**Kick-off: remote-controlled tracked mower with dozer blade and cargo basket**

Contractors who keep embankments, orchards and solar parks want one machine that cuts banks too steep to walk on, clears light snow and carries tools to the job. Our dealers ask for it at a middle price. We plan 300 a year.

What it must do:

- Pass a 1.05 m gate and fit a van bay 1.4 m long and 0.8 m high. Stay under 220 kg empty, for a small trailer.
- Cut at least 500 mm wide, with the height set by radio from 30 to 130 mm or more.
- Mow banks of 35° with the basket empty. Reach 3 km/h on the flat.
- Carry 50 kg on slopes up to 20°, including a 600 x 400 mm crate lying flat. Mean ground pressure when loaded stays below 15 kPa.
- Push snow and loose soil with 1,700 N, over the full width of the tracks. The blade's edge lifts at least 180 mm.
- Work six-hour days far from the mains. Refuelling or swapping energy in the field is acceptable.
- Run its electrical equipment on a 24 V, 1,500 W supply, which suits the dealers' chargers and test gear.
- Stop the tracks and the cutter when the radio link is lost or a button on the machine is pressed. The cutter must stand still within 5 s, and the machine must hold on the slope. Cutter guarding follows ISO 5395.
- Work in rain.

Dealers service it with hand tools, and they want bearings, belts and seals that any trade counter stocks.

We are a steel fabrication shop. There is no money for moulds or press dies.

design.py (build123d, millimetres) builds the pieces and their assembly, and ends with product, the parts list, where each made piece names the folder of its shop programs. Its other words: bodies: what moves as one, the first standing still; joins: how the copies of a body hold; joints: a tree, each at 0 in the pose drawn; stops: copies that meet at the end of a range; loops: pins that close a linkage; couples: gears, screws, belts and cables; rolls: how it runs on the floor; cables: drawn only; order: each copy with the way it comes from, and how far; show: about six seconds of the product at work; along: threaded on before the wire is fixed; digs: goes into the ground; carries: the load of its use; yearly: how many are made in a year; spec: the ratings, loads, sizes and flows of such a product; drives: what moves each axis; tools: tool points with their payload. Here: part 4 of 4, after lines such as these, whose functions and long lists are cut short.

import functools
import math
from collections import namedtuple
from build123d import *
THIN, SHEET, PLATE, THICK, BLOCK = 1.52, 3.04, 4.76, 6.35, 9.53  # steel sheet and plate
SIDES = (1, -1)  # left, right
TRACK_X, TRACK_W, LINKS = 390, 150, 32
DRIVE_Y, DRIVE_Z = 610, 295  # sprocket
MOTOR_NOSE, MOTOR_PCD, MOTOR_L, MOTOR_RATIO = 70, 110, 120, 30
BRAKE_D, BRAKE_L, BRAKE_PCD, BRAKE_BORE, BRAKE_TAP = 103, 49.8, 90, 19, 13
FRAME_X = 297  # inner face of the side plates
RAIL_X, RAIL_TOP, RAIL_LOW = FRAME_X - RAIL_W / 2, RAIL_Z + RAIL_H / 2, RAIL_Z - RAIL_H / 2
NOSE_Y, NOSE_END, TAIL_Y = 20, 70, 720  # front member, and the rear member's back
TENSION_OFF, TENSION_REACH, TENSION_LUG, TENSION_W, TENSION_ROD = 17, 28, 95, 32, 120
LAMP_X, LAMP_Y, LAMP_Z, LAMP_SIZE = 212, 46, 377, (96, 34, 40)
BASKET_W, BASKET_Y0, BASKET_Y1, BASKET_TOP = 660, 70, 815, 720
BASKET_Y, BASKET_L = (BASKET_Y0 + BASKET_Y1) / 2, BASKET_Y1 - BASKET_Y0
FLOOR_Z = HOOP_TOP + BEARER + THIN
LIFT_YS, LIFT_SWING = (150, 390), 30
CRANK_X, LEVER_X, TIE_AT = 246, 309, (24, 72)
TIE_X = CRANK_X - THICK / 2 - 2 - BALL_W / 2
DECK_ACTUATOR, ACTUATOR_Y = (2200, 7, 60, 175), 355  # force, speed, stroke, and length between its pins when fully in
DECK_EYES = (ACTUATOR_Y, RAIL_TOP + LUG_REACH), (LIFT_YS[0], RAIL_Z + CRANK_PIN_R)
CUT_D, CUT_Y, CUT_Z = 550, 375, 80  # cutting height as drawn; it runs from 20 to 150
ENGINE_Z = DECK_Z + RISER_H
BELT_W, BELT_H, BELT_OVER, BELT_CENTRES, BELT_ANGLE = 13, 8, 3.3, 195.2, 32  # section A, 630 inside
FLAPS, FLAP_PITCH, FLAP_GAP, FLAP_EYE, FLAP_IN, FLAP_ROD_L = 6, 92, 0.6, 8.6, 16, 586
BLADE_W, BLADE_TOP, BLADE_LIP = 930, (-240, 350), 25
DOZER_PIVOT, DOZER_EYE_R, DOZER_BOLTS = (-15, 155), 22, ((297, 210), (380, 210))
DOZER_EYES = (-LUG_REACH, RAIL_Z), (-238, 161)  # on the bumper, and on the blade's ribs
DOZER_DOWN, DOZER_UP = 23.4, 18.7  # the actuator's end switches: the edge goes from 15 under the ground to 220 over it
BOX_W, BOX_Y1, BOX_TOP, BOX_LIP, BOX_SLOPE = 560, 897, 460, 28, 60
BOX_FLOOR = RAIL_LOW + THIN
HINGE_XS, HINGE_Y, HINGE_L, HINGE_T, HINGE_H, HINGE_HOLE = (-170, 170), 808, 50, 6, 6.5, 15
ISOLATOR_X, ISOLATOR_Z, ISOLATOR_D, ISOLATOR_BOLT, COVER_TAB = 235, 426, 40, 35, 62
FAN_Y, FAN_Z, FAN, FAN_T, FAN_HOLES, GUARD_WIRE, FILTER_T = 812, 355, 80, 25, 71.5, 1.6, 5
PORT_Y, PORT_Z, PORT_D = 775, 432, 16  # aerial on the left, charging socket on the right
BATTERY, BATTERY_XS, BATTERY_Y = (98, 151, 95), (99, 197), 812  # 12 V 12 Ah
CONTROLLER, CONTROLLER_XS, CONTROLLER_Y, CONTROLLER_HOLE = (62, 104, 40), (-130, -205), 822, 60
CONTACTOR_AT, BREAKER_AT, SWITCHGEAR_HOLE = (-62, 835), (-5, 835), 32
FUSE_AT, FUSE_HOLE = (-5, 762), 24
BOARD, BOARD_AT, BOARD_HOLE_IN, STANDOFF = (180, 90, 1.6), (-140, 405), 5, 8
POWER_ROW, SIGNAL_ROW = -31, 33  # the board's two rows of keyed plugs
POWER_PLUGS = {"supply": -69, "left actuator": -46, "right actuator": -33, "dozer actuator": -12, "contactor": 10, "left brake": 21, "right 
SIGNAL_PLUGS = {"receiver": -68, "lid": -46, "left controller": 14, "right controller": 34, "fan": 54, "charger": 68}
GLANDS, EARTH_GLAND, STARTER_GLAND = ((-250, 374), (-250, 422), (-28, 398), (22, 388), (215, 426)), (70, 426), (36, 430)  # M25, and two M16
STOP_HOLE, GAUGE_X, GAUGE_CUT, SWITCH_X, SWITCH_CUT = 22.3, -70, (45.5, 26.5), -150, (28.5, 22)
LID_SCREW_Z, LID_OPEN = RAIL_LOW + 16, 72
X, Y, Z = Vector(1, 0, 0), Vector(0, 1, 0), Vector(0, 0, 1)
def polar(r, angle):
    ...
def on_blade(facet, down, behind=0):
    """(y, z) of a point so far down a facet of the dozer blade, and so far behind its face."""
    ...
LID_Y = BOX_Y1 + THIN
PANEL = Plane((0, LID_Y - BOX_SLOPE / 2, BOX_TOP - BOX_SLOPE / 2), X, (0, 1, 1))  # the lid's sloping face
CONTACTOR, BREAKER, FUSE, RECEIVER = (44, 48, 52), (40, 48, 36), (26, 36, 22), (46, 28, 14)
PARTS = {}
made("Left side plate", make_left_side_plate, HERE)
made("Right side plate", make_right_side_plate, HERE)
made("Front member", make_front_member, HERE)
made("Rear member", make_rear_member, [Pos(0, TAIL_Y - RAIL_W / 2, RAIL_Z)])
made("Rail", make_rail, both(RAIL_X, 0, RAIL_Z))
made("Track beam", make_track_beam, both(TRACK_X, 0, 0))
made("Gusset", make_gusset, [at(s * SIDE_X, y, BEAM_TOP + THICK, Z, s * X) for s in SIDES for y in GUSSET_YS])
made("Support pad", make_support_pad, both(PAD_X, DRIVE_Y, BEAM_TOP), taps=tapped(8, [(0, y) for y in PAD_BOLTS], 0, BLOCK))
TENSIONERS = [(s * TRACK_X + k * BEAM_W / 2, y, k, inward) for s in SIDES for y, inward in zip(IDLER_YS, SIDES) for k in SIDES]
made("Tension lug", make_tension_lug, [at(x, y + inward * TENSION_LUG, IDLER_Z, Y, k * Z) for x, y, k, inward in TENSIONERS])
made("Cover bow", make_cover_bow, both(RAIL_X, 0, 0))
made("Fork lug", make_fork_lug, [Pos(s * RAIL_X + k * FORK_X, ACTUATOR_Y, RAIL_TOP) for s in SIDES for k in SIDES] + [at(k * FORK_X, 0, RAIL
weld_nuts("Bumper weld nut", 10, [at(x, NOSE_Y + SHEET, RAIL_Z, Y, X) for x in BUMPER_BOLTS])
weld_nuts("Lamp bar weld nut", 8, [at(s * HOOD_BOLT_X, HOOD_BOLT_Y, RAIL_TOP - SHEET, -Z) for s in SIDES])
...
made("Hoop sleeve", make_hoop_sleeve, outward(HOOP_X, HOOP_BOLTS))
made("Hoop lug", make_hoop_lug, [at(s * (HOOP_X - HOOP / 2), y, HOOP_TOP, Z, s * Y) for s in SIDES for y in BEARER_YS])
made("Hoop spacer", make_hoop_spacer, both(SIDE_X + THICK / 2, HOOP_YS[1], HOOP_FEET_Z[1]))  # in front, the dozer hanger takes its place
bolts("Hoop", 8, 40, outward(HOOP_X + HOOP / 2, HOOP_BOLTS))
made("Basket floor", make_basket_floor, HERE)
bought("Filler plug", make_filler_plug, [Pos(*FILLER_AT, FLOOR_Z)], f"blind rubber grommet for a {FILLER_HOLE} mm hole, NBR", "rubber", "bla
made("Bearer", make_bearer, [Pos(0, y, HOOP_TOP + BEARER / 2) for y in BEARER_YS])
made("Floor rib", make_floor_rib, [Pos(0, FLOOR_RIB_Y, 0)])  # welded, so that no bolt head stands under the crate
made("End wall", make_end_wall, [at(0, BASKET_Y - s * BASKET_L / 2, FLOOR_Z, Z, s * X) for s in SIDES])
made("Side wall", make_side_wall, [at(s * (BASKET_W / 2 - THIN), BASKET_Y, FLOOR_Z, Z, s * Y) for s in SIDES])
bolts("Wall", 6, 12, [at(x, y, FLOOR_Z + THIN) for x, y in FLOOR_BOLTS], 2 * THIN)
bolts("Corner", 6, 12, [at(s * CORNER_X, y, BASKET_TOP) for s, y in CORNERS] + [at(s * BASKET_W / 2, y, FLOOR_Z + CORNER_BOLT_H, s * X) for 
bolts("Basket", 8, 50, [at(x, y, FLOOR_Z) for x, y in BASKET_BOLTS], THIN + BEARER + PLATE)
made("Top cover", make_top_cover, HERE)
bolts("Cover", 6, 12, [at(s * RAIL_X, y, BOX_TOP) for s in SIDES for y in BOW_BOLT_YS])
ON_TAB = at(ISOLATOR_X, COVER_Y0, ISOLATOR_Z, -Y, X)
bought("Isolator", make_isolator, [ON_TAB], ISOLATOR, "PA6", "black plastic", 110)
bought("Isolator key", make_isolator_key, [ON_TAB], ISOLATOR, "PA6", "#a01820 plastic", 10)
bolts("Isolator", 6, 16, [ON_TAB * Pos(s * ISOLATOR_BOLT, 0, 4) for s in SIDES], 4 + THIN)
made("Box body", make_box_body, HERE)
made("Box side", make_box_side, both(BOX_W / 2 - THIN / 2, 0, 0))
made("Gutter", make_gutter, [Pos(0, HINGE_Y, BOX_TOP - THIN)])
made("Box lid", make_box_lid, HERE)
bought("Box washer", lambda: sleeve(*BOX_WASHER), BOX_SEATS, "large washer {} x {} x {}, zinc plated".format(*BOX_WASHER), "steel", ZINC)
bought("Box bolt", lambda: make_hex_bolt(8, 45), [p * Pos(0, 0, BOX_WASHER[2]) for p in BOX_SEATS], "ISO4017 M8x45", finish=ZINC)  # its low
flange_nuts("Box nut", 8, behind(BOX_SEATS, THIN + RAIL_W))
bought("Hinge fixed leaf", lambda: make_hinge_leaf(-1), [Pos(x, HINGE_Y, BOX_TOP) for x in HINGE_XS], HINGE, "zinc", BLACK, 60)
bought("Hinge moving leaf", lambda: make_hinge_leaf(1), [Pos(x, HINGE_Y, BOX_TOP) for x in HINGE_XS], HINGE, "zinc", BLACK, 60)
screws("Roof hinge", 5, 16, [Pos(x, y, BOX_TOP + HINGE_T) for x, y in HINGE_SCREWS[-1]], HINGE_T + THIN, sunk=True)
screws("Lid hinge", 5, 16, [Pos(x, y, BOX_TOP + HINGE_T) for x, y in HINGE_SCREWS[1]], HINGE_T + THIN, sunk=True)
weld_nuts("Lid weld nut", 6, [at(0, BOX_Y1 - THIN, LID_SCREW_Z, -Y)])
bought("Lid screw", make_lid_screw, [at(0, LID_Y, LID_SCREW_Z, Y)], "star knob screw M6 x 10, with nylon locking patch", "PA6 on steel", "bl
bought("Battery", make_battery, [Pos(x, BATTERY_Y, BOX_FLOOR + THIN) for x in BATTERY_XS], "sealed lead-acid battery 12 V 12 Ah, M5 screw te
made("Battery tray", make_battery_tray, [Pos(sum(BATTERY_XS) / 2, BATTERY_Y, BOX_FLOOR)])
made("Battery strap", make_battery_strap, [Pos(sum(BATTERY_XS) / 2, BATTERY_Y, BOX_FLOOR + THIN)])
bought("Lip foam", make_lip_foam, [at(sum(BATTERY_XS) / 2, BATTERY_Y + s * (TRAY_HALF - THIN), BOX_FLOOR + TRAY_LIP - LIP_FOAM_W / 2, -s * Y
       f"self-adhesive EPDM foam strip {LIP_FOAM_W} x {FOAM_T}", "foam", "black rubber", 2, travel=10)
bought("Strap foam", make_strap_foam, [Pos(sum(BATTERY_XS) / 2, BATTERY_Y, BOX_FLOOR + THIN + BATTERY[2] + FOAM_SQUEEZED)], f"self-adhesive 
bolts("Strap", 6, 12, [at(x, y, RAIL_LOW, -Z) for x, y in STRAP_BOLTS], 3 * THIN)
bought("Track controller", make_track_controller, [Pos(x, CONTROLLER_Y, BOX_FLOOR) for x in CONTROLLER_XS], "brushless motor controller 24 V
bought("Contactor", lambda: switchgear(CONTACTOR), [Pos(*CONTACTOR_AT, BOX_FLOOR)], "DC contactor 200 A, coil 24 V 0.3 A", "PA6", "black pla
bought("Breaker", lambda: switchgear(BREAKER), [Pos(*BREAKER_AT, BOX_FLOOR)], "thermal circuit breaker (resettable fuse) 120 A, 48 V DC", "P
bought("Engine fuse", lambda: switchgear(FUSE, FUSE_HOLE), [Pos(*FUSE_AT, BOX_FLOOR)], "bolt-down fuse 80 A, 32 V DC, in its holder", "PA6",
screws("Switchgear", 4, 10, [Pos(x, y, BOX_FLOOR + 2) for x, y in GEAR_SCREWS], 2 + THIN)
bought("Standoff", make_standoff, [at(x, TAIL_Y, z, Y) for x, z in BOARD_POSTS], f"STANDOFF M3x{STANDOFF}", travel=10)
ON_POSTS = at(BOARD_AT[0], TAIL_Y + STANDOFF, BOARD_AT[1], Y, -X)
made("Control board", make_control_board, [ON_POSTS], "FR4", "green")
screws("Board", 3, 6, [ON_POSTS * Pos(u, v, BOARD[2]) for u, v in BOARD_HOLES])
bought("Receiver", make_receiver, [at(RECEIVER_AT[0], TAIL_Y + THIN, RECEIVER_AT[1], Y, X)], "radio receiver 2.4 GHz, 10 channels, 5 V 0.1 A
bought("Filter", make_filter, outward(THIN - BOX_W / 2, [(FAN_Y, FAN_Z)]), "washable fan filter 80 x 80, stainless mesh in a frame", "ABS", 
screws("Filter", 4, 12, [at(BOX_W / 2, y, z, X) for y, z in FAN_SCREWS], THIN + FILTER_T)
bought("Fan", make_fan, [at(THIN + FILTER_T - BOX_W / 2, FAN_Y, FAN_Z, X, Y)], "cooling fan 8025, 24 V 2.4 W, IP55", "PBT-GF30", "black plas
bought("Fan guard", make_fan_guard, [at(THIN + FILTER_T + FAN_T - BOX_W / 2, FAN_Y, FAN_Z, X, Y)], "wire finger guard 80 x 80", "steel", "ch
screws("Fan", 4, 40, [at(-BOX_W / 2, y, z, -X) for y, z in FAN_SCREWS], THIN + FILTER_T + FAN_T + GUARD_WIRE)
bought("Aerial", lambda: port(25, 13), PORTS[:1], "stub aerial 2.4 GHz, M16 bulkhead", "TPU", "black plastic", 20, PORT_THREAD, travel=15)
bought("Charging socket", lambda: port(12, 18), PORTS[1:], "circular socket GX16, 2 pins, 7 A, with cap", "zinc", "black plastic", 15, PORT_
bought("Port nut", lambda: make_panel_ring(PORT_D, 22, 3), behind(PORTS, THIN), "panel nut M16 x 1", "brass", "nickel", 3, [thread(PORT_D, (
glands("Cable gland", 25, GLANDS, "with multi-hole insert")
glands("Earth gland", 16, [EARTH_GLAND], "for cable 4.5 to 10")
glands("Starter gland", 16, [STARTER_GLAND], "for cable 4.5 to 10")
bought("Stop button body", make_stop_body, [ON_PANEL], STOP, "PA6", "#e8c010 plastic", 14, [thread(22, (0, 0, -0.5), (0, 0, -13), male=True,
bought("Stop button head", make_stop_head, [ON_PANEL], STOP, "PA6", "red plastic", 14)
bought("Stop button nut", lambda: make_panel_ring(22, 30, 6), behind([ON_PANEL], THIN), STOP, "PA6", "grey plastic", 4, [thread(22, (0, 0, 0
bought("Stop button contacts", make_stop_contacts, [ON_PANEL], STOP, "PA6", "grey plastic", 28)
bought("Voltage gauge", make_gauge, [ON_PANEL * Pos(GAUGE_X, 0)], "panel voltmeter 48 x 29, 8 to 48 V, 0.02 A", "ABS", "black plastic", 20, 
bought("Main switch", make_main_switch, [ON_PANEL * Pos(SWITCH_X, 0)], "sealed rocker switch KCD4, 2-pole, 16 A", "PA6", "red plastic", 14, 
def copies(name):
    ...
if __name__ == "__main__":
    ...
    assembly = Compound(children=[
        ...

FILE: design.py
        *copies("Cable gland nut"),  # Cable gland nut
        *copies("Earth gland"),  # Earth gland
        *copies("Earth gland nut"),  # Earth gland nut
        *copies("Starter gland"),  # Starter gland
        *copies("Starter gland nut"),  # Starter gland nut
        *copies("Stop button body"),  # Stop button body
        *copies("Stop button head"),  # Stop button head
        *copies("Stop button nut"),  # Stop button nut
        *copies("Stop button contacts"),  # Stop button contacts
        *copies("Voltage gauge"),  # Voltage gauge
        *copies("Main switch"),  # Main switch
    ])


# ---------------------------------------------------------------- the product
def named(*pieces, side=0, which=None):
    """The names of these pieces' copies: all, those on one side, or those of the numbers given."""
    return [f"{name}-{k}" for name in pieces for k, place in enumerate(PARTS[name].places, 1) if place.position.X * side >= 0 and (which is None or k in which)]


def joined(how, *pairs):
    """Joins each pair of lists copy by copy; a single copy takes all of the other list."""
    return [[a, b, how] for first, second in pairs for a, b in zip(first * (len(second) if len(first) == 1 else 1), second * (len(first) if len(second) == 1 else 1))]


def put(names, way=None, travel=60):
    step = {"put": [names] if isinstance(names, str) else names}
    return step | ({"from": [round(v, 5) for v in way], "travel": travel} if way else {})


def along(names, *moves):
    return {"put": [names] if isinstance(names, str) else names, "path": [list(m) for m in moves]}


def fit(*pieces, side=0, which=None, way=1, then=None):
    """Steps that bring these copies in along their own axes, those of one direction together. then: the rest of the way out."""
    steps = []
    for piece in pieces:
        ways = {}
        for name in named(piece, side=side, which=which):
            axis = Plane(PARTS[piece].places[int(name.rpartition("-")[2]) - 1]).z_dir * way
            ways.setdefault(tuple(round(v, 5) + 0 for v in axis), []).append(name)
        travel = PARTS[piece].travel
        steps += [along(names, Vector(axis) * travel, then) if then is not None else put(names, axis, travel) for axis, names in ways.items()]
    return steps


def group(name, *steps):
    return {"group": name, "steps": list(steps)}


def hinge(name, on, point, axis=X, **more):
    return {"name": name, "type": "hinge", "on": on, "moves": name, "at": list(point), "axis": list(axis), **more}


def loop(first, second, point):
    return {"between": [first, second], "at": list(point), "axis": list(X)}


HANDS = (("left", 1, 1), ("right", -1, 2))  # name, side, number of the copy
ENGINE_PARTS = named("Engine block", "Engine shroud", "Engine valve cover", "Engine silencer", "Engine air cleaner", "Engine dipstick")
WHEEL_COPIES = [f"{kind}-{k}" for kind, k in (("Idler", 1), ("Roller", 1), ("Idler", 2), ("Idler", 3), ("Roller", 2), ("Idler", 4))]

bodies = {"frame": named("Front member")}
joints, loops, couples, drives, joins, order = [], [], [], [], [], []

for k, (name, wheel, place) in enumerate(zip(WHEEL_NAMES, WHEEL_COPIES, WHEELS)):
    ends = (2 * k + 1, 2 * k + 2)
    bodies[name] = [wheel, *named("Wheel bearing outer ring", "Circlip", which=ends)]
    joints.append(hinge(name, "frame", place.position))
    couples.append({"follows": name, "drive": f"{name.split()[0]} track", "between": [wheel, f"Sprocket-{k // 3 + 1}"], "belt": f"Track-{k // 3 + 1}"})
    joins += joined("press", ([wheel], named("Wheel bearing outer ring", which=ends)))
    joins += joined("snap", ([wheel], named("Circlip", which=ends)))
for hand, s, n in HANDS:
    centre = (s * TRACK_X, DRIVE_Y, DRIVE_Z)
    bodies[f"{hand} track"] = named("Sprocket", "Gearmotor output", "Sprocket key", "Sprocket spacer", "Sprocket bearing inner ring", "Sprocket washer", "Sprocket bolt", side=s)
    bodies[f"{hand} rotor"] = named("Gearmotor rotor", "Brake disc", side=s)
    joints += [hinge(f"{hand} track", "frame", centre), hinge(f"{hand} rotor", "frame", centre)]
    couples.append({"follows": f"{hand} rotor", "drive": f"{hand} track", "ratio": MOTOR_RATIO, "between": [f"Gearmotor rotor-{n}", f"Gearmotor output-{n}"], "unit": True})
    drives.append({"joint": f"{hand} track", "by": [f"Gearmotor case-{n}", f"Gearmotor rotor-{n}"], "rated": 64, "peak": 128, "speed": 600, "brake": True})

# Deck lift: two parallelograms, moved by two actuators
ON_CRANKS = ("Crank boss", "Pivot bush", "Arm bush", "Rod end ball", "Tie bolt", "Tie nut", "Tie washer")
bodies["deck lift"] = named("Cross shaft", "Shaft plug", "Lift lever", "Front crank", "Lever shim", "Lever screw", "Lever nut") + named(*ON_CRANKS, which=(1, 3))
bodies["deck"] = ENGINE_PARTS + named("Deck", "Riser", "Deck weld nut", "Belt cover", "Belt cover bolt", "Deck hanger", "Hanger shim", "Hanger screw", "Hanger nut",
                                      "Flap stop", "Flap rod", "Flap inner nut", "Flap nut", "Engine bolt", "Alternator case", "Alternator bolt", "V-belt")
joints += [hinge("deck lift", "frame", (0, *PIVOTS[0]), range=[-LIFT_SWING, LIFT_SWING]), hinge("deck", "deck lift", (0, *ARM_ENDS[0]))]
for hand, s, n in HANDS:
    bodies[f"{hand} rear crank"] = named("Rear crank", side=s) + named(*ON_CRANKS, which=(2 * n,))
    bodies[f"{hand} tie rod"] = named("Tie rod", "Rod end", "Tie rod nut", side=s)
    bodies[f"{hand} actuator"], bodies[f"{hand} actuator rod"] = [f"Deck actuator housing-{n}"], [f"Deck actuator rod-{n}"]
    joints += [hinge(f"{hand} rear crank", "frame", (s * CRANK_X, *PIVOTS[1])), hinge(f"{hand} tie rod", "deck lift", (s * TIE_X, *TIE_ENDS[0])),
               hinge(f"{hand} actuator", "frame", (s * RAIL_X, *DECK_EYES[0])),
               {"name": f"{hand} actuator rod", "type": "slide", "on": f"{hand} actuator", "moves": f"{hand} actuator rod", "at": [s * RAIL_X, *DECK_EYES[1]], "axis": list(DECK_PUSH)}]
    loops += [loop(f"{hand} rear crank", "deck", (s * CRANK_X, *ARM_ENDS[1])), loop(f"{hand} tie rod", f"{hand} rear crank", (s * TIE_X, *TIE_ENDS[1])),
              loop(f"{hand} actuator rod", "deck lift", (s * RAIL_X, *DECK_EYES[1]))]
drives.append({"joint": "deck lift", "by": ["Deck actuator housing-1", "Deck actuator rod-1"], "rated": 224, "peak": 264, "speed": 7, "brake": True})

bodies["cutter"] = named("Engine crankshaft", "Crankshaft key", "Engine pulley", "Cutter hub", "Blade holder", "Cutter washer", "Cutter bolt", "Holder bolt", "Knife bush", "Knife bolt", "Knife nut")
bodies["alternator"] = named("Alternator shaft", "Alternator key", "Alternator pulley", "Pulley washer", "Pulley screw")
joints += [hinge("cutter", "deck", (0, CUT_Y, ENGINE_Z), -Z), hinge("alternator", "deck", ALTERNATOR.position, -Z)]  # clockwise from above
couples.append({"follows": "alternator", "drive": "cutter", "between": ["Alternator pulley-1", "Engine pulley-1"], "belt": "V-belt-1"})
drives.append({"joint": "cutter", "by": ["Engine block-1", "Engine crankshaft-1"], "rated": 14, "peak": 14, "speed": 18000, "brake": True})
for piece, on, axis, more in (("Knife", "cutter", Z, {}), ("Guard flap", "deck", X, {"slack": True})):
    for k, place in enumerate(PARTS[piece].places, 1):
        bodies[f"{piece.lower()} {k}"] = [f"{piece}-{k}"]
        joints.append(hinge(f"{piece.lower()} {k}", on, place.position, axis, **more))

# Dozer
bodies["dozer"] = named("Dozer blade", "Edge strip", "Blade rib", "Dozer shoe", "Dozer arm", "Push tube", "Clevis plate", "Blade bolt", "Blade nut", "Clevis bolt", "Dozer bush")
bodies["dozer"] += named("Crank boss", which=(5, 6)) + named("Dozer actuator shim", "Dozer actuator screw", "Dozer actuator nut", which=(2,))
bodies["dozer actuator"], bodies["dozer actuator rod"] = named("Dozer actuator housing"), named("Dozer actuator rod")
joints += [hinge("dozer", "frame", (0, *DOZER_PIVOT), range=[-DOZER_UP, DOZER_DOWN]), hinge("dozer actuator", "frame", (0, *DOZER_EYES[0])),
           {"name": "dozer actuator rod", "type": "slide", "on": "dozer actuator", "moves": "dozer actuator rod", "at": [0, *DOZER_EYES[1]], "axis": list(DOZER_PUSH)}]
loops.append(loop("dozer actuator rod", "dozer", (0, *DOZER_EYES[1])))
# 3000 N on 112 mm with the blade right down, where the tracks' grip and its weight ask 320 N m; the brake is the actuator's self-locking screw
drives.append({"joint": "dozer", "by": ["Dozer actuator housing-1", "Dozer actuator rod-1"], "rated": 335, "peak": 335, "speed": 2.1, "brake": True})

# Lid
STOP_PARTS = named("Stop button body", "Stop button head", "Stop button nut", "Stop button contacts")
bodies["lid"] = STOP_PARTS + named("Box lid", "Hinge moving leaf", "Lid hinge screw", "Lid hinge nut", "Voltage gauge", "Main switch")
bodies["lid screw"] = named("Lid screw")
joints += [{"name": "lid screw", "type": "screw", "on": "frame", "moves": "lid screw", "at": [0, LID_Y, LID_SCREW_Z], "axis": list(Y), "pitch": 1, "range": [0, 3960], "comes_out": True},
           hinge("lid", "frame", (0, HINGE_Y, BOX_TOP + HINGE_H), range=[0, LID_OPEN], after={"lid screw": 3960}, holds_by=["Hinge moving leaf-1", "Hinge fixed leaf-1"])]

# Welds are MIG fillets, stitched on thin sheet, and dressed flush round the crush sleeves; weld nuts are projection welded.
for hand, s, n in HANDS:
    plate, beam, rail = named(f"{hand.capitalize()} side plate"), [f"Track beam-{n}"], [f"Rail-{n}"]
    joins += joined("weld", (plate, beam + rail + named("Front member", "Rear member") + named("Gusset", "Hoop weld nut", side=s)), (beam, named("Tension lug", "Support pad", side=s)),
                    (rail, named("Front member") + [f"Cover bow-{n}"] + named("Fork lug", which=(2 * n - 1, 2 * n))), ([f"Cover bow-{n}"], named("Rear member") + named("Bow weld nut", side=s)),
                    ([f"Hoop-{n}"], named("Hoop lug", "Hoop sleeve", side=s)), ([f"Dozer arm-{n}"], [f"Dozer shoe-{n}", "Push tube-1"]),
                    (named("Front crank", "Rear crank", "Dozer arm", side=s), named("Crank boss", side=s)))

joins += joined("weld", (named("Front member"), named("Bumper weld nut", "Lamp bar weld nut")), (named("Bumper"), named("Fork lug", which=(5, 6)) + named("Bumper sleeve")),
                (named("Rear member"), named("Tube sleeve", which=(1, 2, 3, 4))), *[([f"Bearer-{n}"], named("Tube sleeve", which=(2 * n + 3, 2 * n + 4))) for n in (1, 2)],
                (named("Clevis plate"), named("Blade rib")), (named("Push tube"), named("Blade rib")), (named("Dozer blade"), named("Edge strip")),
                (named("Cross shaft"), named("Lift lever", "Front crank")), (named("Deck"), named("Riser", "Deck hanger", "Deck weld nut", "Flap stop")),
                (named("Lamp bar"), named("Lamp face", "Upright")), (named("Basket floor"), named("Bearer", "Floor rib")), (named("Box body"), named("Box side", "Gutter", "Lid weld nut")))
joins += joined("press", (named("Crank boss"), named("Pivot bush", "Dozer bush")), (["Front crank-1", "Rear crank-1", "Front crank-2", "Rear crank-2"], named("Arm bush")),
                (named("Box body"), named("Standoff")), (named("Cross shaft"), named("Shaft plug")), (named("Bumper"), named("Bumper plug")))
joins += joined("snap", (named("Box lid"), named("Voltage gauge", "Main switch")), (named("Basket floor"), named("Filler plug")), (named("Upright"), named("Hole plug")))
joins += joined("glue", (named("Box body"), named("Receiver")), (named("Battery strap"), named("Strap foam")), (named("Battery tray"), named("Lip foam")))  # all by adhesive tape

# Order of assembly. The frame is welded first; the other weldments are welded and coated in batches, and are listed where they are fitted
for hand, s, n in HANDS:
    order += [group(f"{hand} beam", put(f"Track beam-{n}"), put(f"Support pad-{n}", Z), *[put(named("Tension lug", which=(4 * n - 2 - j, 4 * n - j)), k * X) for j, k in ((1, 1), (0, -1))]),
              group(f"{hand} side", put(f"{hand.capitalize()} side plate-1"), *fit("Hoop weld nut", side=s), put(named("Gusset", side=s), s * X), put(f"@{hand} beam", -Z), put(f"Rail-{n}", -s * X))]
order += [put("Front member-1"), *fit("Bumper weld nut"), along(named("Lamp bar weld nut"), (0, 0, -3), (0, 50, 0)),
          put("@left side", X), put("Rear member-1", Y), *fit("Tube sleeve", which=(1, 2, 3, 4)), put("@right side", -X), put(named("Cover bow"), Z), *fit("Bow weld nut"), put(named("Fork lug", which=(1, 2, 3, 4)), Z)]
for k, (name, wheel) in enumerate(zip(WHEEL_NAMES, WHEEL_COPIES)):
    first, second = ([2 * k + j] for j in (1, 2))
    rings = lambda which: named("Wheel bearing inner ring", "Wheel bearing outer ring", which=which)
    order += [group(name, put(wheel), *fit("Circlip", which=first), put(rings(first), -X, 70), put(f"Axle-{k + 1}", -X, 100), put(rings(second), -X, 50),
                    *fit("Circlip", which=second), *fit("Axle spacer", "Axle shim", which=first + second)), put(f"@{name}", -Z, 150)]
order += [*fit("Roller washer", "Roller bolt"), *fit("Tensioner")[:2], *fit("Idler bolt")]
for k, (_, _, _, inward) in enumerate(TENSIONERS, 1):
    order += [put(f"Tension nut-{3 * k - 2}", inward * Y, 20), put(f"Tension nut-{3 * k - 1}", -inward * Y, 20), put(f"Tension rod-{k}", inward * Y, TENSION_ROD), put(f"Tension nut-{3 * k}", inward * Y, 50)]
for hand, s, n in HANDS:
    out = s * X
    order += [group(f"{hand} motor", put(named("Gearmotor case", "Gearmotor output", "Gearmotor rotor", side=s)), put(named("Brake body", "Brake disc", "Brake lever", side=s), -out, 40), *fit("Brake screw", side=s)),
              put(f"@{hand} motor", -out, 145), *fit("Gearmotor bolt", side=s), put(f"Sprocket key-{n}", Z, 15), *fit("Sprocket", "Sprocket spacer", side=s),
              group(f"{hand} support", put(f"Bearing cup-{n}"), put(named("Sprocket bearing inner ring", "Sprocket bearing outer ring", side=s), out, 20), put(f"Sprocket support-{n}", out, 40), *fit("Cup bolt", side=s)),
              put(f"@{hand} support", out, 40), *fit("Support bolt", "Sprocket washer", "Sprocket bolt", side=s),
              put(f"Dozer hanger-{n}", -Y, 200), *fit("Dozer hanger bolt", "Dozer hanger nut", side=s), {"put": [f"Track-{n}"], "in_place": "wound"}]
order += [group("engine", put(ENGINE_PARTS + named("Engine crankshaft")), put("Crankshaft key-1", X, 10), put("Engine pulley-1", -Z, 80)),
          group("alternator", put(named("Alternator case", "Alternator shaft")), put("Alternator key-1", (*polar(1, BELT_ANGLE), 0), 10), put("Alternator pulley-1", -Z, 30), *fit("Pulley washer", "Pulley screw")),
          group("cutter bar", put("Blade holder-1"), put(named("Knife"), -Z, 10), *fit("Knife bush", "Knife bolt", "Knife nut")),
          group("deck", put("Deck-1"), *fit("Deck weld nut"), put("Riser-1", Z), put(named("Deck hanger"), Z), put("Flap stop-1", -Z, 40), along(named("Flap inner nut"), -4 * Y - 18 * Z, -20 * Y, -80 * Z),
                put(named("Guard flap")[:FLAPS], -Z), along(named("Guard flap")[FLAPS:], -18 * Z, 40 * Y), *fit("Flap rod", "Flap nut")),
          group("lift", put("Cross shaft-1"), *[put(f"{piece}-{n}", s * X, 80) for piece in ("Front crank", "Lift lever") for _, s, n in HANDS], *fit("Crank boss", which=(1, 3), way=-1), *fit("Pivot bush", "Arm bush", "Tie bolt", which=(1, 3)), *fit("Shaft plug")),
          *[put(named("Deck actuator housing", "Deck actuator rod", side=s), Z) for s in SIDES], *fit("Deck actuator shim", "Deck actuator screw", "Deck actuator nut"),
          put("@lift", Z, 120), put(named("Pivot shim", which=(1, 3)), -Z), *fit("Front pivot screw", "Front pivot nut", "Lever shim", "Lever screw", "Lever nut")]
for hand, s, n in HANDS:
    ends = (2 * n - 1, 2 * n)
    order += [group(f"{hand} rear crank", put(f"Rear crank-{n}"), *fit("Crank boss", "Pivot bush", "Arm bush", "Tie bolt", which=(2 * n,))), put(f"@{hand} rear crank", -s * X),
              put(f"Pivot shim-{2 * n}", -Z), *fit("Rear pivot screw", "Rear pivot nut", side=s), *fit("Tie washer", side=s),
              group(f"{hand} tie rod", put(f"Tie rod-{n}"), *fit("Tie rod nut", which=ends, way=-1), *[put(named("Rod end", "Rod end ball", which=(k,)), way * Y, 25) for k, way in zip(ends, (-1, 1))]),
              put(f"@{hand} tie rod", -s * X), *fit("Tie nut", side=s)]
REARWARD, UPWARD = 190 * Y, 190 * Z
order += [put("@deck", -Z, 400), put(named("Hanger nut"), -Z, 30), *[along(named("Hanger shim", side=s), 32 * Z, -45 * s * X, UPWARD) for s in SIDES],
          *[along(name, -s * out * X, UPWARD) for s in SIDES for name, out in zip(named("Hanger screw", side=s), (45, 32))],
          along("@alternator", 40 * Z, -60 * X, 2 * UPWARD), *fit("Alternator bolt"), along("@engine", 32 * Z, 9 * Y, 55 * Z, 36 * Y, 2 * UPWARD), *fit("Engine bolt"),
          {"put": ["V-belt-1"], "in_place": "wound"}, put("Belt cover-1", -Z, 100), *fit("Belt cover bolt"), put("Cutter hub-1", -Z, 150), put("@cutter bar", -Z), *fit("Holder bolt", "Cutter washer", "Cutter bolt"),
          group("box", put("Box body-1"), put("Gutter-1", -Z, 20), *[put(f"Box side-{n}", s * X) for _, s, n in HANDS], *fit("Lid weld nut"), *fit("Standoff", way=-1),
                *fit("Cable gland", "Cable gland nut", "Earth gland", "Earth gland nut", "Starter gland", "Starter gland nut")),
          put("@box", Y), *[along(named(piece), 47 * Y, 20 * Z, REARWARD) for piece in ("Box washer", "Box bolt")], *fit("Box nut"),
          along("Control board-1", (0, 30, -8), REARWARD), *fit("Board screw"), along("Receiver-1", (0, 30, -8), REARWARD),
          *[along(name, (5, 0, 5), REARWARD) for name in ["Filter-2", *named("Fan", "Fan guard")]], *fit("Fan screw"), *[along(name, 12 * X, 20 * X + 15 * Z, REARWARD) for name in named("Fan nut")], *fit("Aerial", "Charging socket"), *fit("Port nut", then=REARWARD),
          along(named("Track controller", "Contactor", "Breaker", "Engine fuse"), 30 * Z, REARWARD), along(named("Switchgear screw"), 80 * Z, REARWARD), *fit("Switchgear nut"),
          group("strap", put("Battery strap-1"), put("Strap foam-1", -Z, 110)), group("batteries", put("Battery tray-1"), *fit("Lip foam"), *[put(name, Z) for name in named("Battery")], put("@strap", Z, 110)),
          along("@batteries", 30 * Z, REARWARD), *fit("Strap bolt"), along(named("Strap nut"), 30 * Z, REARWARD),
          along("Filter-1", (-5, 0, 5), REARWARD), *fit("Filter screw"), along(named("Filter nut"), -8 * X, 10 * Z, REARWARD),
          group("lid", put("Box lid-1"), put(STOP_PARTS[:2], PANEL.z_dir, 20), *fit("Stop button nut"), put(STOP_PARTS[3:], -PANEL.z_dir, 20), *fit("Voltage gauge", "Main switch"),
                *[put(named("Hinge fixed leaf", "Hinge moving leaf", which=(n,)), Z, 10) for n in (1, 2)], *fit("Lid hinge screw", "Lid hinge nut")),
          *fit("Roof hinge nut", then=REARWARD), put("@lid", (0, 1, 1), 80), *fit("Roof hinge screw", "Lid screw"),
          group("cover", put("Top cover-1"), put(named("Isolator", "Isolator key"), -Y), *fit("Isolator bolt", "Isolator nut")), put("@cover", Z, 80), *fit("Cover bolt"),
          *[put(named("Lamp", "Lamp lens", side=s), Z) for s in SIDES], put(named("Lamp bolt"), -Z, 90),
          group("lamp bar", put("Lamp bar-1"), put(named("Lamp face"), -Y), put("Upright-1", Z), *fit("Hole plug")), put("@lamp bar", Z, 70), *fit("Lamp bar bolt"),
          group("bumper", put("Bumper-1"), *fit("Bumper sleeve"), put(named("Fork lug", which=(5, 6)), -Y), *fit("Bumper plug")), put("@bumper", -Y, 120), *fit("Bumper bolt"),
          group("push frame", put("Push tube-1"), *[put(f"{piece}-{n}", s * X, 300) for piece in ("Blade rib", "Dozer arm") for _, s, n in HANDS], put(named("Dozer shoe", "Clevis plate"), -Y),
                *fit("Crank boss", which=(5, 6)), *fit("Dozer bush")),
          group("dozer", put("Dozer blade-1"), *fit("Edge strip", way=-1), put("@push frame", (0, 2, -1)), *fit("Clevis bolt", "Blade bolt", "Blade nut")),
          put(named("Dozer actuator housing", "Dozer actuator rod"), DOZER_PUSH), *fit("Dozer actuator shim", "Dozer actuator screw", "Dozer actuator nut", which=(1,)),
          put("@dozer", -Y, 100), put(named("Dozer pivot shim", which=(1, 2)), -Z, 40), *fit("Dozer pivot shim", which=(3, 4)), *fit("Dozer pivot shim", which=(5, 6)),
          *fit("Dozer pivot screw", "Dozer pivot nut"), *fit("Dozer actuator shim", "Dozer actuator screw", "Dozer actuator nut", which=(2,), then=120 * Y + UPWARD)]
for hand, s, n in HANDS:
    order += [group(f"{hand} hoop", put(f"Hoop-{n}"), put(named("Hoop lug", side=s), -s * X), *fit("Hoop sleeve", side=s)), *[put(name, Z) for name in named("Hoop spacer", side=s)], put(f"@{hand} hoop", Z, 230), *fit("Hoop bolt", side=s)]
order += [group("basket", put("Basket floor-1"), put(named("Bearer"), -Z), *fit("Tube sleeve", which=(5, 6, 7, 8), way=-1),
                put("Floor rib-1", -Z), put(named("Side wall"), Z), put("End wall-1", -Y), put("End wall-2", Y),
                *[along(name, 14 * Z, (Vector(0, BASKET_Y, FLOOR_Z) - place.position) / 4, UPWARD) for name, place in zip(named("Wall bolt"), PARTS["Wall bolt"].places)],
                *fit("Wall nut", "Corner bolt", "Filler plug"),
                *[along(name, Plane(place).z_dir * 10, Vector(-place.position.X, BASKET_Y - place.position.Y) / 4, UPWARD) for name, place in zip(named("Corner nut"), PARTS["Corner nut"].places)],
                put("Basket stay-1", -Z), put("Stay nut-1", -Z, 30), *fit("Stay bolt")),
          along("@basket", 8 * Y, 80 * Z), *fit("Basket bolt", "Basket nut", "Upright bolt"), *[along(named("Upright nut", side=s), 35 * Y, 400 * s * X) for s in SIDES]]


def cable(d, colour, *stops):
    """A run through these corners, bent at three diameters. At a body's name it hangs free in a bight, and goes on tied to that body."""
    runs, through = [("frame", [])], []
    for stop in stops:
        if isinstance(stop, str):
            runs.append((stop, []))
        else:
            runs[-1][1].append(Vector(stop))
    for body, points in (run for run in runs if run[1]):
        ways = [(b - a).normalized() for a, b in zip(points, points[1:])]
        through.append((body, points[0], ways[0]))
        for corner, before, after in zip(points[1:], ways, ways[1:]):
            back = 3.1 * d * math.tan(math.radians(before.get_angle(after) / 2))
            through += [(body, corner - before * back, before), (body, corner + after * back, after)]
        through.append((body, points[-1], ways[-1]))
    return {"d": d, "finish": f"{colour} plastic", "through": [[b, [round(v, 1) for v in p], [round(v, 3) for v in way]] for b, p, way in through]}


def plug(name):
    u, v = (POWER_PLUGS[name], POWER_ROW) if name in POWER_PLUGS else (SIGNAL_PLUGS[name], SIGNAL_ROW)
    return (ON_POSTS * Pos(u, v, BOARD[2] + 8)).position


def lane(name, y, z):
    """From a plug of the board out to the lane in which its cable runs."""
    return plug(name), (plug(name).X, y, z)


def rise(terminal, z):
    return terminal, (terminal.X, terminal.Y, z)


def drop(terminal, z):
    return rise(terminal, z)[::-1]


def threaded(gland, across, up, y0, y1):
    """Straight through a gland, so far off its middle."""
    x, z = GLANDS[gland]
    return (x + across, y0, z + up), (x + across, y1, z + up)


def leaving(name, gland, across, up, y0, y1):
    """From a plug of the board along its lane, and out through one of a gland's four holes."""
    inside, outside = threaded(gland, 3.5 * across, 3.5 * up, y0, y1)
    return *lane(name, y0, inside[2]), inside, outside


def under_panel(x, depth):
    return PANEL.from_local_coords((x, 0, -depth))


MINUS, LINK_A, LINK_B, PLUS = (Vector(x + s * (BATTERY[0] / 2 - 20), BATTERY_Y + 15 - BATTERY[1] / 2, BOX_FLOOR + THIN + BATTERY[2] + 6) for x in BATTERY_XS for s in (-1, 1))
ISOLATOR_IN, ISOLATOR_OUT = ((ON_TAB * Pos(10 * s, 0, -44)).position for s in SIDES)
CONTACTOR_OUT, CONTACTOR_IN, BREAKER_IN, BREAKER_OUT = (Vector(x, y + 12 * s, BOX_FLOOR + size[2] + 8) for (x, y), size in ((CONTACTOR_AT, CONTACTOR), (BREAKER_AT, BREAKER)) for s in SIDES)
FUSE_IN, FUSE_OUT = (Vector(FUSE_AT[0], FUSE_AT[1] + 12 * s, BOX_FLOOR + FUSE[2] + 8) for s in SIDES)
DOZER_LEAD = Vector(-19, *DOZER_EYES[0]) + 35 * DOZER_PUSH
LEFT, RIGHT = ({name: Vector(x + s * (24 - 12 * k), CONTROLLER_Y + 12 - CONTROLLER[1] / 2, BOX_FLOOR + CONTROLLER[2] + 6) for k, name in enumerate(("phases", "hall", "plus", "minus", "pulse"))} for x, s in zip(CONTROLLER_XS, SIDES))
MOTOR_BOX, BRAKE_TOP = ({s: Vector(s * x, DRIVE_Y, DRIVE_Z + up) for s in SIDES} for x, up in ((FRAME_X - 79, 65), (FRAME_X - MOTOR_L - 35, BRAKE_D / 2)))

STARTER, CRANKCASE, REGULATOR = Vector(-96, CUT_Y + 89, ENGINE_Z), Vector(0, CUT_Y + 86, ENGINE_Z), [(ALTERNATOR * Pos(10 * s, 20, 106)).position for s in SIDES]
ON_TOP = ENGINE_Z + 5  # a cable that is tied on the riser


def to_lamp(s):
    """Into the rail's open end, along it, and round the front member to the lamp."""
    return (s * 274, 549, 337), (s * 274, 50, 337), (s * 236, 50, 328), (s * 226, 92, 328), (s * 226, 92, LAMP_Z), (s * 226, LAMP_Y + LAMP_SIZE[1] / 2, LAMP_Z)


def to_deck_actuator(hand, s):
    return (s * 262, 495, 384), (s * RAIL_X, 450, 384), f"{hand} actuator", (s * RAIL_X, ACTUATOR_Y - 6, 428), (s * RAIL_X, ACTUATOR_Y - 18, 420)


# Supply rails
#   24 V battery: two 12 V 12 Ah in series. The alternator (28 V, 54 A) and the starter lie on them through the engine fuse (80 A), over 10 mm2, ahead of breaker and isolator:
#     opening either leaves the board dead, which stops engine and tracks, and the alternator never runs without its battery.
#   24 V drive: through the breaker (120 A), the isolator and the contactor over 16 mm2, and over 10 mm2 to each track controller (40 A, 80 A peak).
#   24 V auxiliary: from the contactor's live stud through the board's 20 A fuse, and a fuse for each branch; 15 A with all loads on.
#     The charging socket feeds it with 3 A through a diode and a 5 A fuse while the isolator is on.
#   24 V switched: through a 3 A fuse and the main switch to logic, gauge, fan and lamp relay; behind the stop button and relay K9, to the contactor's coil,
#     the flywheel brake's release and the other relays' coils.
#   5 V: the board's converter, 1 A, for microcontroller and receiver.
# Drivers, inputs and their cables
#   Track motors, 39 A: their controllers, 3 x 6 mm2; Hall sensors: the same, 5 x 0.25 mm2; pulse and fault lines to the board, 3 x 0.25 mm2.
#   Deck actuators, 3 A each: relays K1 and K2, 10 A fuse; dozer actuator, 3 A: K3 and K4, 5 A fuse; 2 x 1.5 mm2. Their end switches are built in.
#   Brakes, 1.04 A each: K5, 3 A fuse; contactor coil, 0.3 A: stop button and K9; 2 x 0.5 mm2. Lamps, 0.75 A each: K6, 3 A fuse, 2 x 0.75 mm2.
#   Starter solenoid: K7, 3 A fuse; K8 grounds the magneto at rest, and otherwise holds the flywheel brake open, 0.8 A; 5 x 0.5 mm2.
#   Stop button: opens the contactor and drops K1 to K5, K7 and K8, so the brakes close and the engine stops; one harness of 4 x 0.5 mm2 with main switch and gauge.
#   Remote stop: K9, in series with the stop button, holds only while the receiver's fail-safe output is on and the microcontroller has armed it; each stop asks for a new arming.
#   Fan: 2 x 0.25 mm2. Receiver: serial line and fail-safe output, 4 x 0.25 mm2; aerial: coaxial. The hand-held transmitter and the microcontroller's program are left out.
cables = [
    # batteries, breaker, isolator and contactor
    cable(8, "red", LINK_A, LINK_B),
    cable(8, "red", *rise(PLUS, 419.5), (PLUS.X, BREAKER_IN.Y, 419.5), (32, BREAKER_IN.Y, 419.5), (28, BREAKER_IN.Y, 362), BREAKER_IN),
    cable(8, "red", BREAKER_OUT, (28, BREAKER_OUT.Y, 372), (32, 815, ISOLATOR_Z), *threaded(4, 4.2, 0, 815, 660), (ISOLATOR_IN.X, 610, ISOLATOR_Z), ISOLATOR_IN),
    cable(8, "red", ISOLATOR_OUT, (ISOLATOR_OUT.X, 600, ISOLATOR_Z), *threaded(4, -4.2, 0, 650, 788), (-20, 788, ISOLATOR_Z), *drop(CONTACTOR_IN, ISOLATOR_Z)),
    cable(6.4, "red", *rise(CONTACTOR_OUT - 3.3 * Y, 372), (LEFT["plus"].X, 798, 372), LEFT["plus"]),
    cable(6.4, "red", *rise(CONTACTOR_OUT + 3.3 * Y, 380), (RIGHT["plus"].X, 812, 380), RIGHT["plus"]),
    cable(6.4, "black", MINUS + 4 * Y - 3.3 * X, (64, 772, 406), (40, 796, 406), (LEFT["minus"].X, 796, 406), LEFT["minus"]),
    cable(6.4, "black", MINUS + 4 * Y + 3.3 * X, (73, 772, 414), (48, 798, 414), (RIGHT["minus"].X, 796, 414), RIGHT["minus"]),
    # engine and alternator; three bights follow the deck's 130 mm of lift
    cable(6.4, "black", *rise(MINUS - 3 * Y, EARTH_GLAND[1]), (EARTH_GLAND[0], 620, EARTH_GLAND[1]), (EARTH_GLAND[0], 620, 335), (45, 620, 335),
          "deck", (10, 525, ON_TOP), (32, 525, ON_TOP), (30, 485, ON_TOP), CRANKCASE + (28, 0, 30)),
    cable(6.4, "red", BREAKER_IN - 3 * X, (-31, 840, 352), (-28, 795, 345), FUSE_IN),
    cable(6.4, "red", *rise(FUSE_OUT, 345), (STARTER_GLAND[0], 756, 365), (STARTER_GLAND[0], 756, STARTER_GLAND[1]), (STARTER_GLAND[0], 585, STARTER_GLAND[1]), (STARTER.X, 585, 420), (STARTER.X, 610, 420),
          "deck", STARTER + (0, 36, 60), STARTER + 60 * Z),
    cable(6, "black", *leaving("engine", 2, 1, -1, 776, 674), (-24.5, 674, 335), (-4, 674, 335), "deck", (-8, 550, ON_TOP), (-30, 550, ON_TOP), (-30, 490, ON_TOP), CRANKCASE + (-30, 0, 30)),
    cable(6.4, "red", "deck", REGULATOR[0], (150, 522, 291), (STARTER.X, 505, 291), STARTER + 106 * Z),
    cable(6.4, "black", "deck", REGULATOR[1], (134, 510, 291), (20, 490, 275), CRANKCASE + (20, 0, 90)),
    # track motors and brakes
    cable(10, "black", *rise(LEFT["phases"], 385), *threaded(3, 0, -3, LEFT["phases"].Y, 662), *drop(MOTOR_BOX[1] - 6 * X, 393)),
    cable(4, "grey", *rise(LEFT["hall"], 394), *threaded(3, 0, 5.5, LEFT["hall"].Y, 676), (230, 655, 392), *drop(MOTOR_BOX[1] + 12 * X + 9 * Y, 392)),
    cable(10, "black", *rise(RIGHT["phases"], 385), *threaded(1, 0, -3, 757, 670), *drop(MOTOR_BOX[-1] - 6 * X, 400)),
    cable(4, "grey", *rise(RIGHT["hall"], 400), *threaded(1, 0, 5.5, 752, 670), *drop(MOTOR_BOX[-1] + 12 * X, 414)),
    cable(4, "black", *leaving("left brake", 2, -1, -1, 768, 660), (-31.5, 650, 364), (110, 640, 364), *drop(BRAKE_TOP[1], 364)),
    cable(4, "black", *leaving("right brake", 0, 1, 1, 758, 676), (-170, 670, 372), *drop(BRAKE_TOP[-1], 366)),
    # actuators and lamps
    cable(6, "black", *leaving("left actuator", 2, -1, 1, 760, 665), (262, 665, 408), (262, 580, 384), *to_deck_actuator("left", 1)),
    cable(6, "black", *leaving("right actuator", 0, -1, 1, 768, 560), *to_deck_actuator("right", -1)),
    cable(6, "black", *leaving("dozer actuator", 0, -1, -1, 768, 675), (-287, 610, 370), (-287, 549, 370), (-287, 549, 331), (-287, 125, 331), (-287, 48, 308), (-210, 82, 304),
          (-150, 86, 280), (-95, 60, 280), (-95, 25, 280), "dozer actuator", DOZER_LEAD - 13 * X, DOZER_LEAD),
    cable(5, "black", *leaving("left lamp", 2, 1, 1, 768, 674), (274, 674, 408), (274, 549, 400), *to_lamp(1)),
    cable(5, "black", *leaving("right lamp", 0, 1, -1, 758, 655), (-274, 590, 369), (-274, 549, 369), *to_lamp(-1)),
    # inside the box
    cable(3.5, "red", plug("supply") - 2.5 * X, plug("supply") + (-2.5, 26, 0), (-74, 805, 360), CONTACTOR_IN - 4 * X),
    cable(3.5, "black", plug("supply") + 2.5 * X, plug("supply") + (2.5, 14, -12), (-110, 762, 354), (LEFT["minus"].X, 762, 354), LEFT["minus"] - 5 * Y),
    cable(4, "black", *lane("contactor", 752, 340), (CONTACTOR_AT[0], 760, 330), (CONTACTOR_AT[0], CONTACTOR_AT[1] - CONTACTOR[1] / 2, 330)),
    cable(3, "grey", *lane("left controller", 782, 438), LEFT["pulse"]),
    cable(3, "grey", *lane("right controller", 782, 438), RIGHT["pulse"]),
    cable(3, "black", *lane("fan", 788, 438), *drop(Vector(FILTER_T + FAN_T - BOX_W / 2, FAN_Y, FAN_Z + FAN / 2), 415)),
    cable(4, "black", *lane("charger", PORT_Y, 438), (12 - BOX_W / 2, PORT_Y, PORT_Z)),
    cable(4, "grey", *lane("receiver", 752, 438), (-36, 752, 438), (-36, TAIL_Y + THIN + RECEIVER[2], 438)),
    cable(2, "black", (-10, TAIL_Y + THIN + RECEIVER[2], 444), (-10, 750, 446), (235, 750, 446), (248, PORT_Y, PORT_Z), (BOX_W / 2 - 12, PORT_Y, PORT_Z)),
    # lid: a bight under the hinge, and tails from the main switch to gauge and stop button
    cable(5, "black", *lane("lid", 797, 438), (-112, 797, 434), "lid", (-202, 835, 437), (-188, 835, 437), under_panel(SWITCH_X - 26, 26), under_panel(SWITCH_X - 11, 17)),
    cable(3, "grey", "lid", under_panel(SWITCH_X + 8, 17), under_panel(SWITCH_X + 8, 31), under_panel(GAUGE_X, 31), under_panel(GAUGE_X, 20)),
    cable(3, "yellow", "lid", under_panel(SWITCH_X, 17), under_panel(SWITCH_X, 40), under_panel(-10, 40)),
]

product = {
    "name": "Remote-controlled tracked mower with dozer blade and cargo basket",
    "yearly": 300,
    "pieces": {name: part.entry for name, part in PARTS.items()},
    "bodies": bodies,
    "joins": joins,
    "joints": joints,
    "loops": loops,
    "couples": couples,
    "drives": drives,
    "stops": [{"joint": "lid", "at": LID_OPEN, "between": ["Hinge moving leaf-1", "Hinge fixed leaf-1"]}],
    "tools": [{"on": "Basket floor-1", "at": [0, BASKET_Y, FLOOR_Z], "payload_kg": 50}],
    "carries": [{"on": ["Basket floor-1"], "newtons": 500}],
    "rolls": {"along": [0, -1, 0], "wheels": [[f"{hand} front idler", f"Track-{n}"] for hand, _, n in HANDS], "driven_by": "left front idler"},
    "digs": ["Dozer blade-1"],
    "cables": cables,
    "order": order,
    "show": [{"move": {"deck lift": -LIFT_SWING, "dozer": 16}, "seconds": 1.5},
             {"move": {"left track": 360, "right track": 360, "cutter": 1440}, "seconds": 2.5, "steady": True},
             {"move": {"deck lift": LIFT_SWING, "dozer": 0}, "seconds": 2}],
    "spec": {"grams": 172000,
             "size": [BLADE_W, None, BASKET_TOP], "volts": 24, "watts": 1500,
             "loads": [{"on": "Dozer blade-1", "newtons": 1700, "way": list(Y), "at": [0, *on_blade(2, 60)]}]},  # the tracks' grip with the basket loaded
}
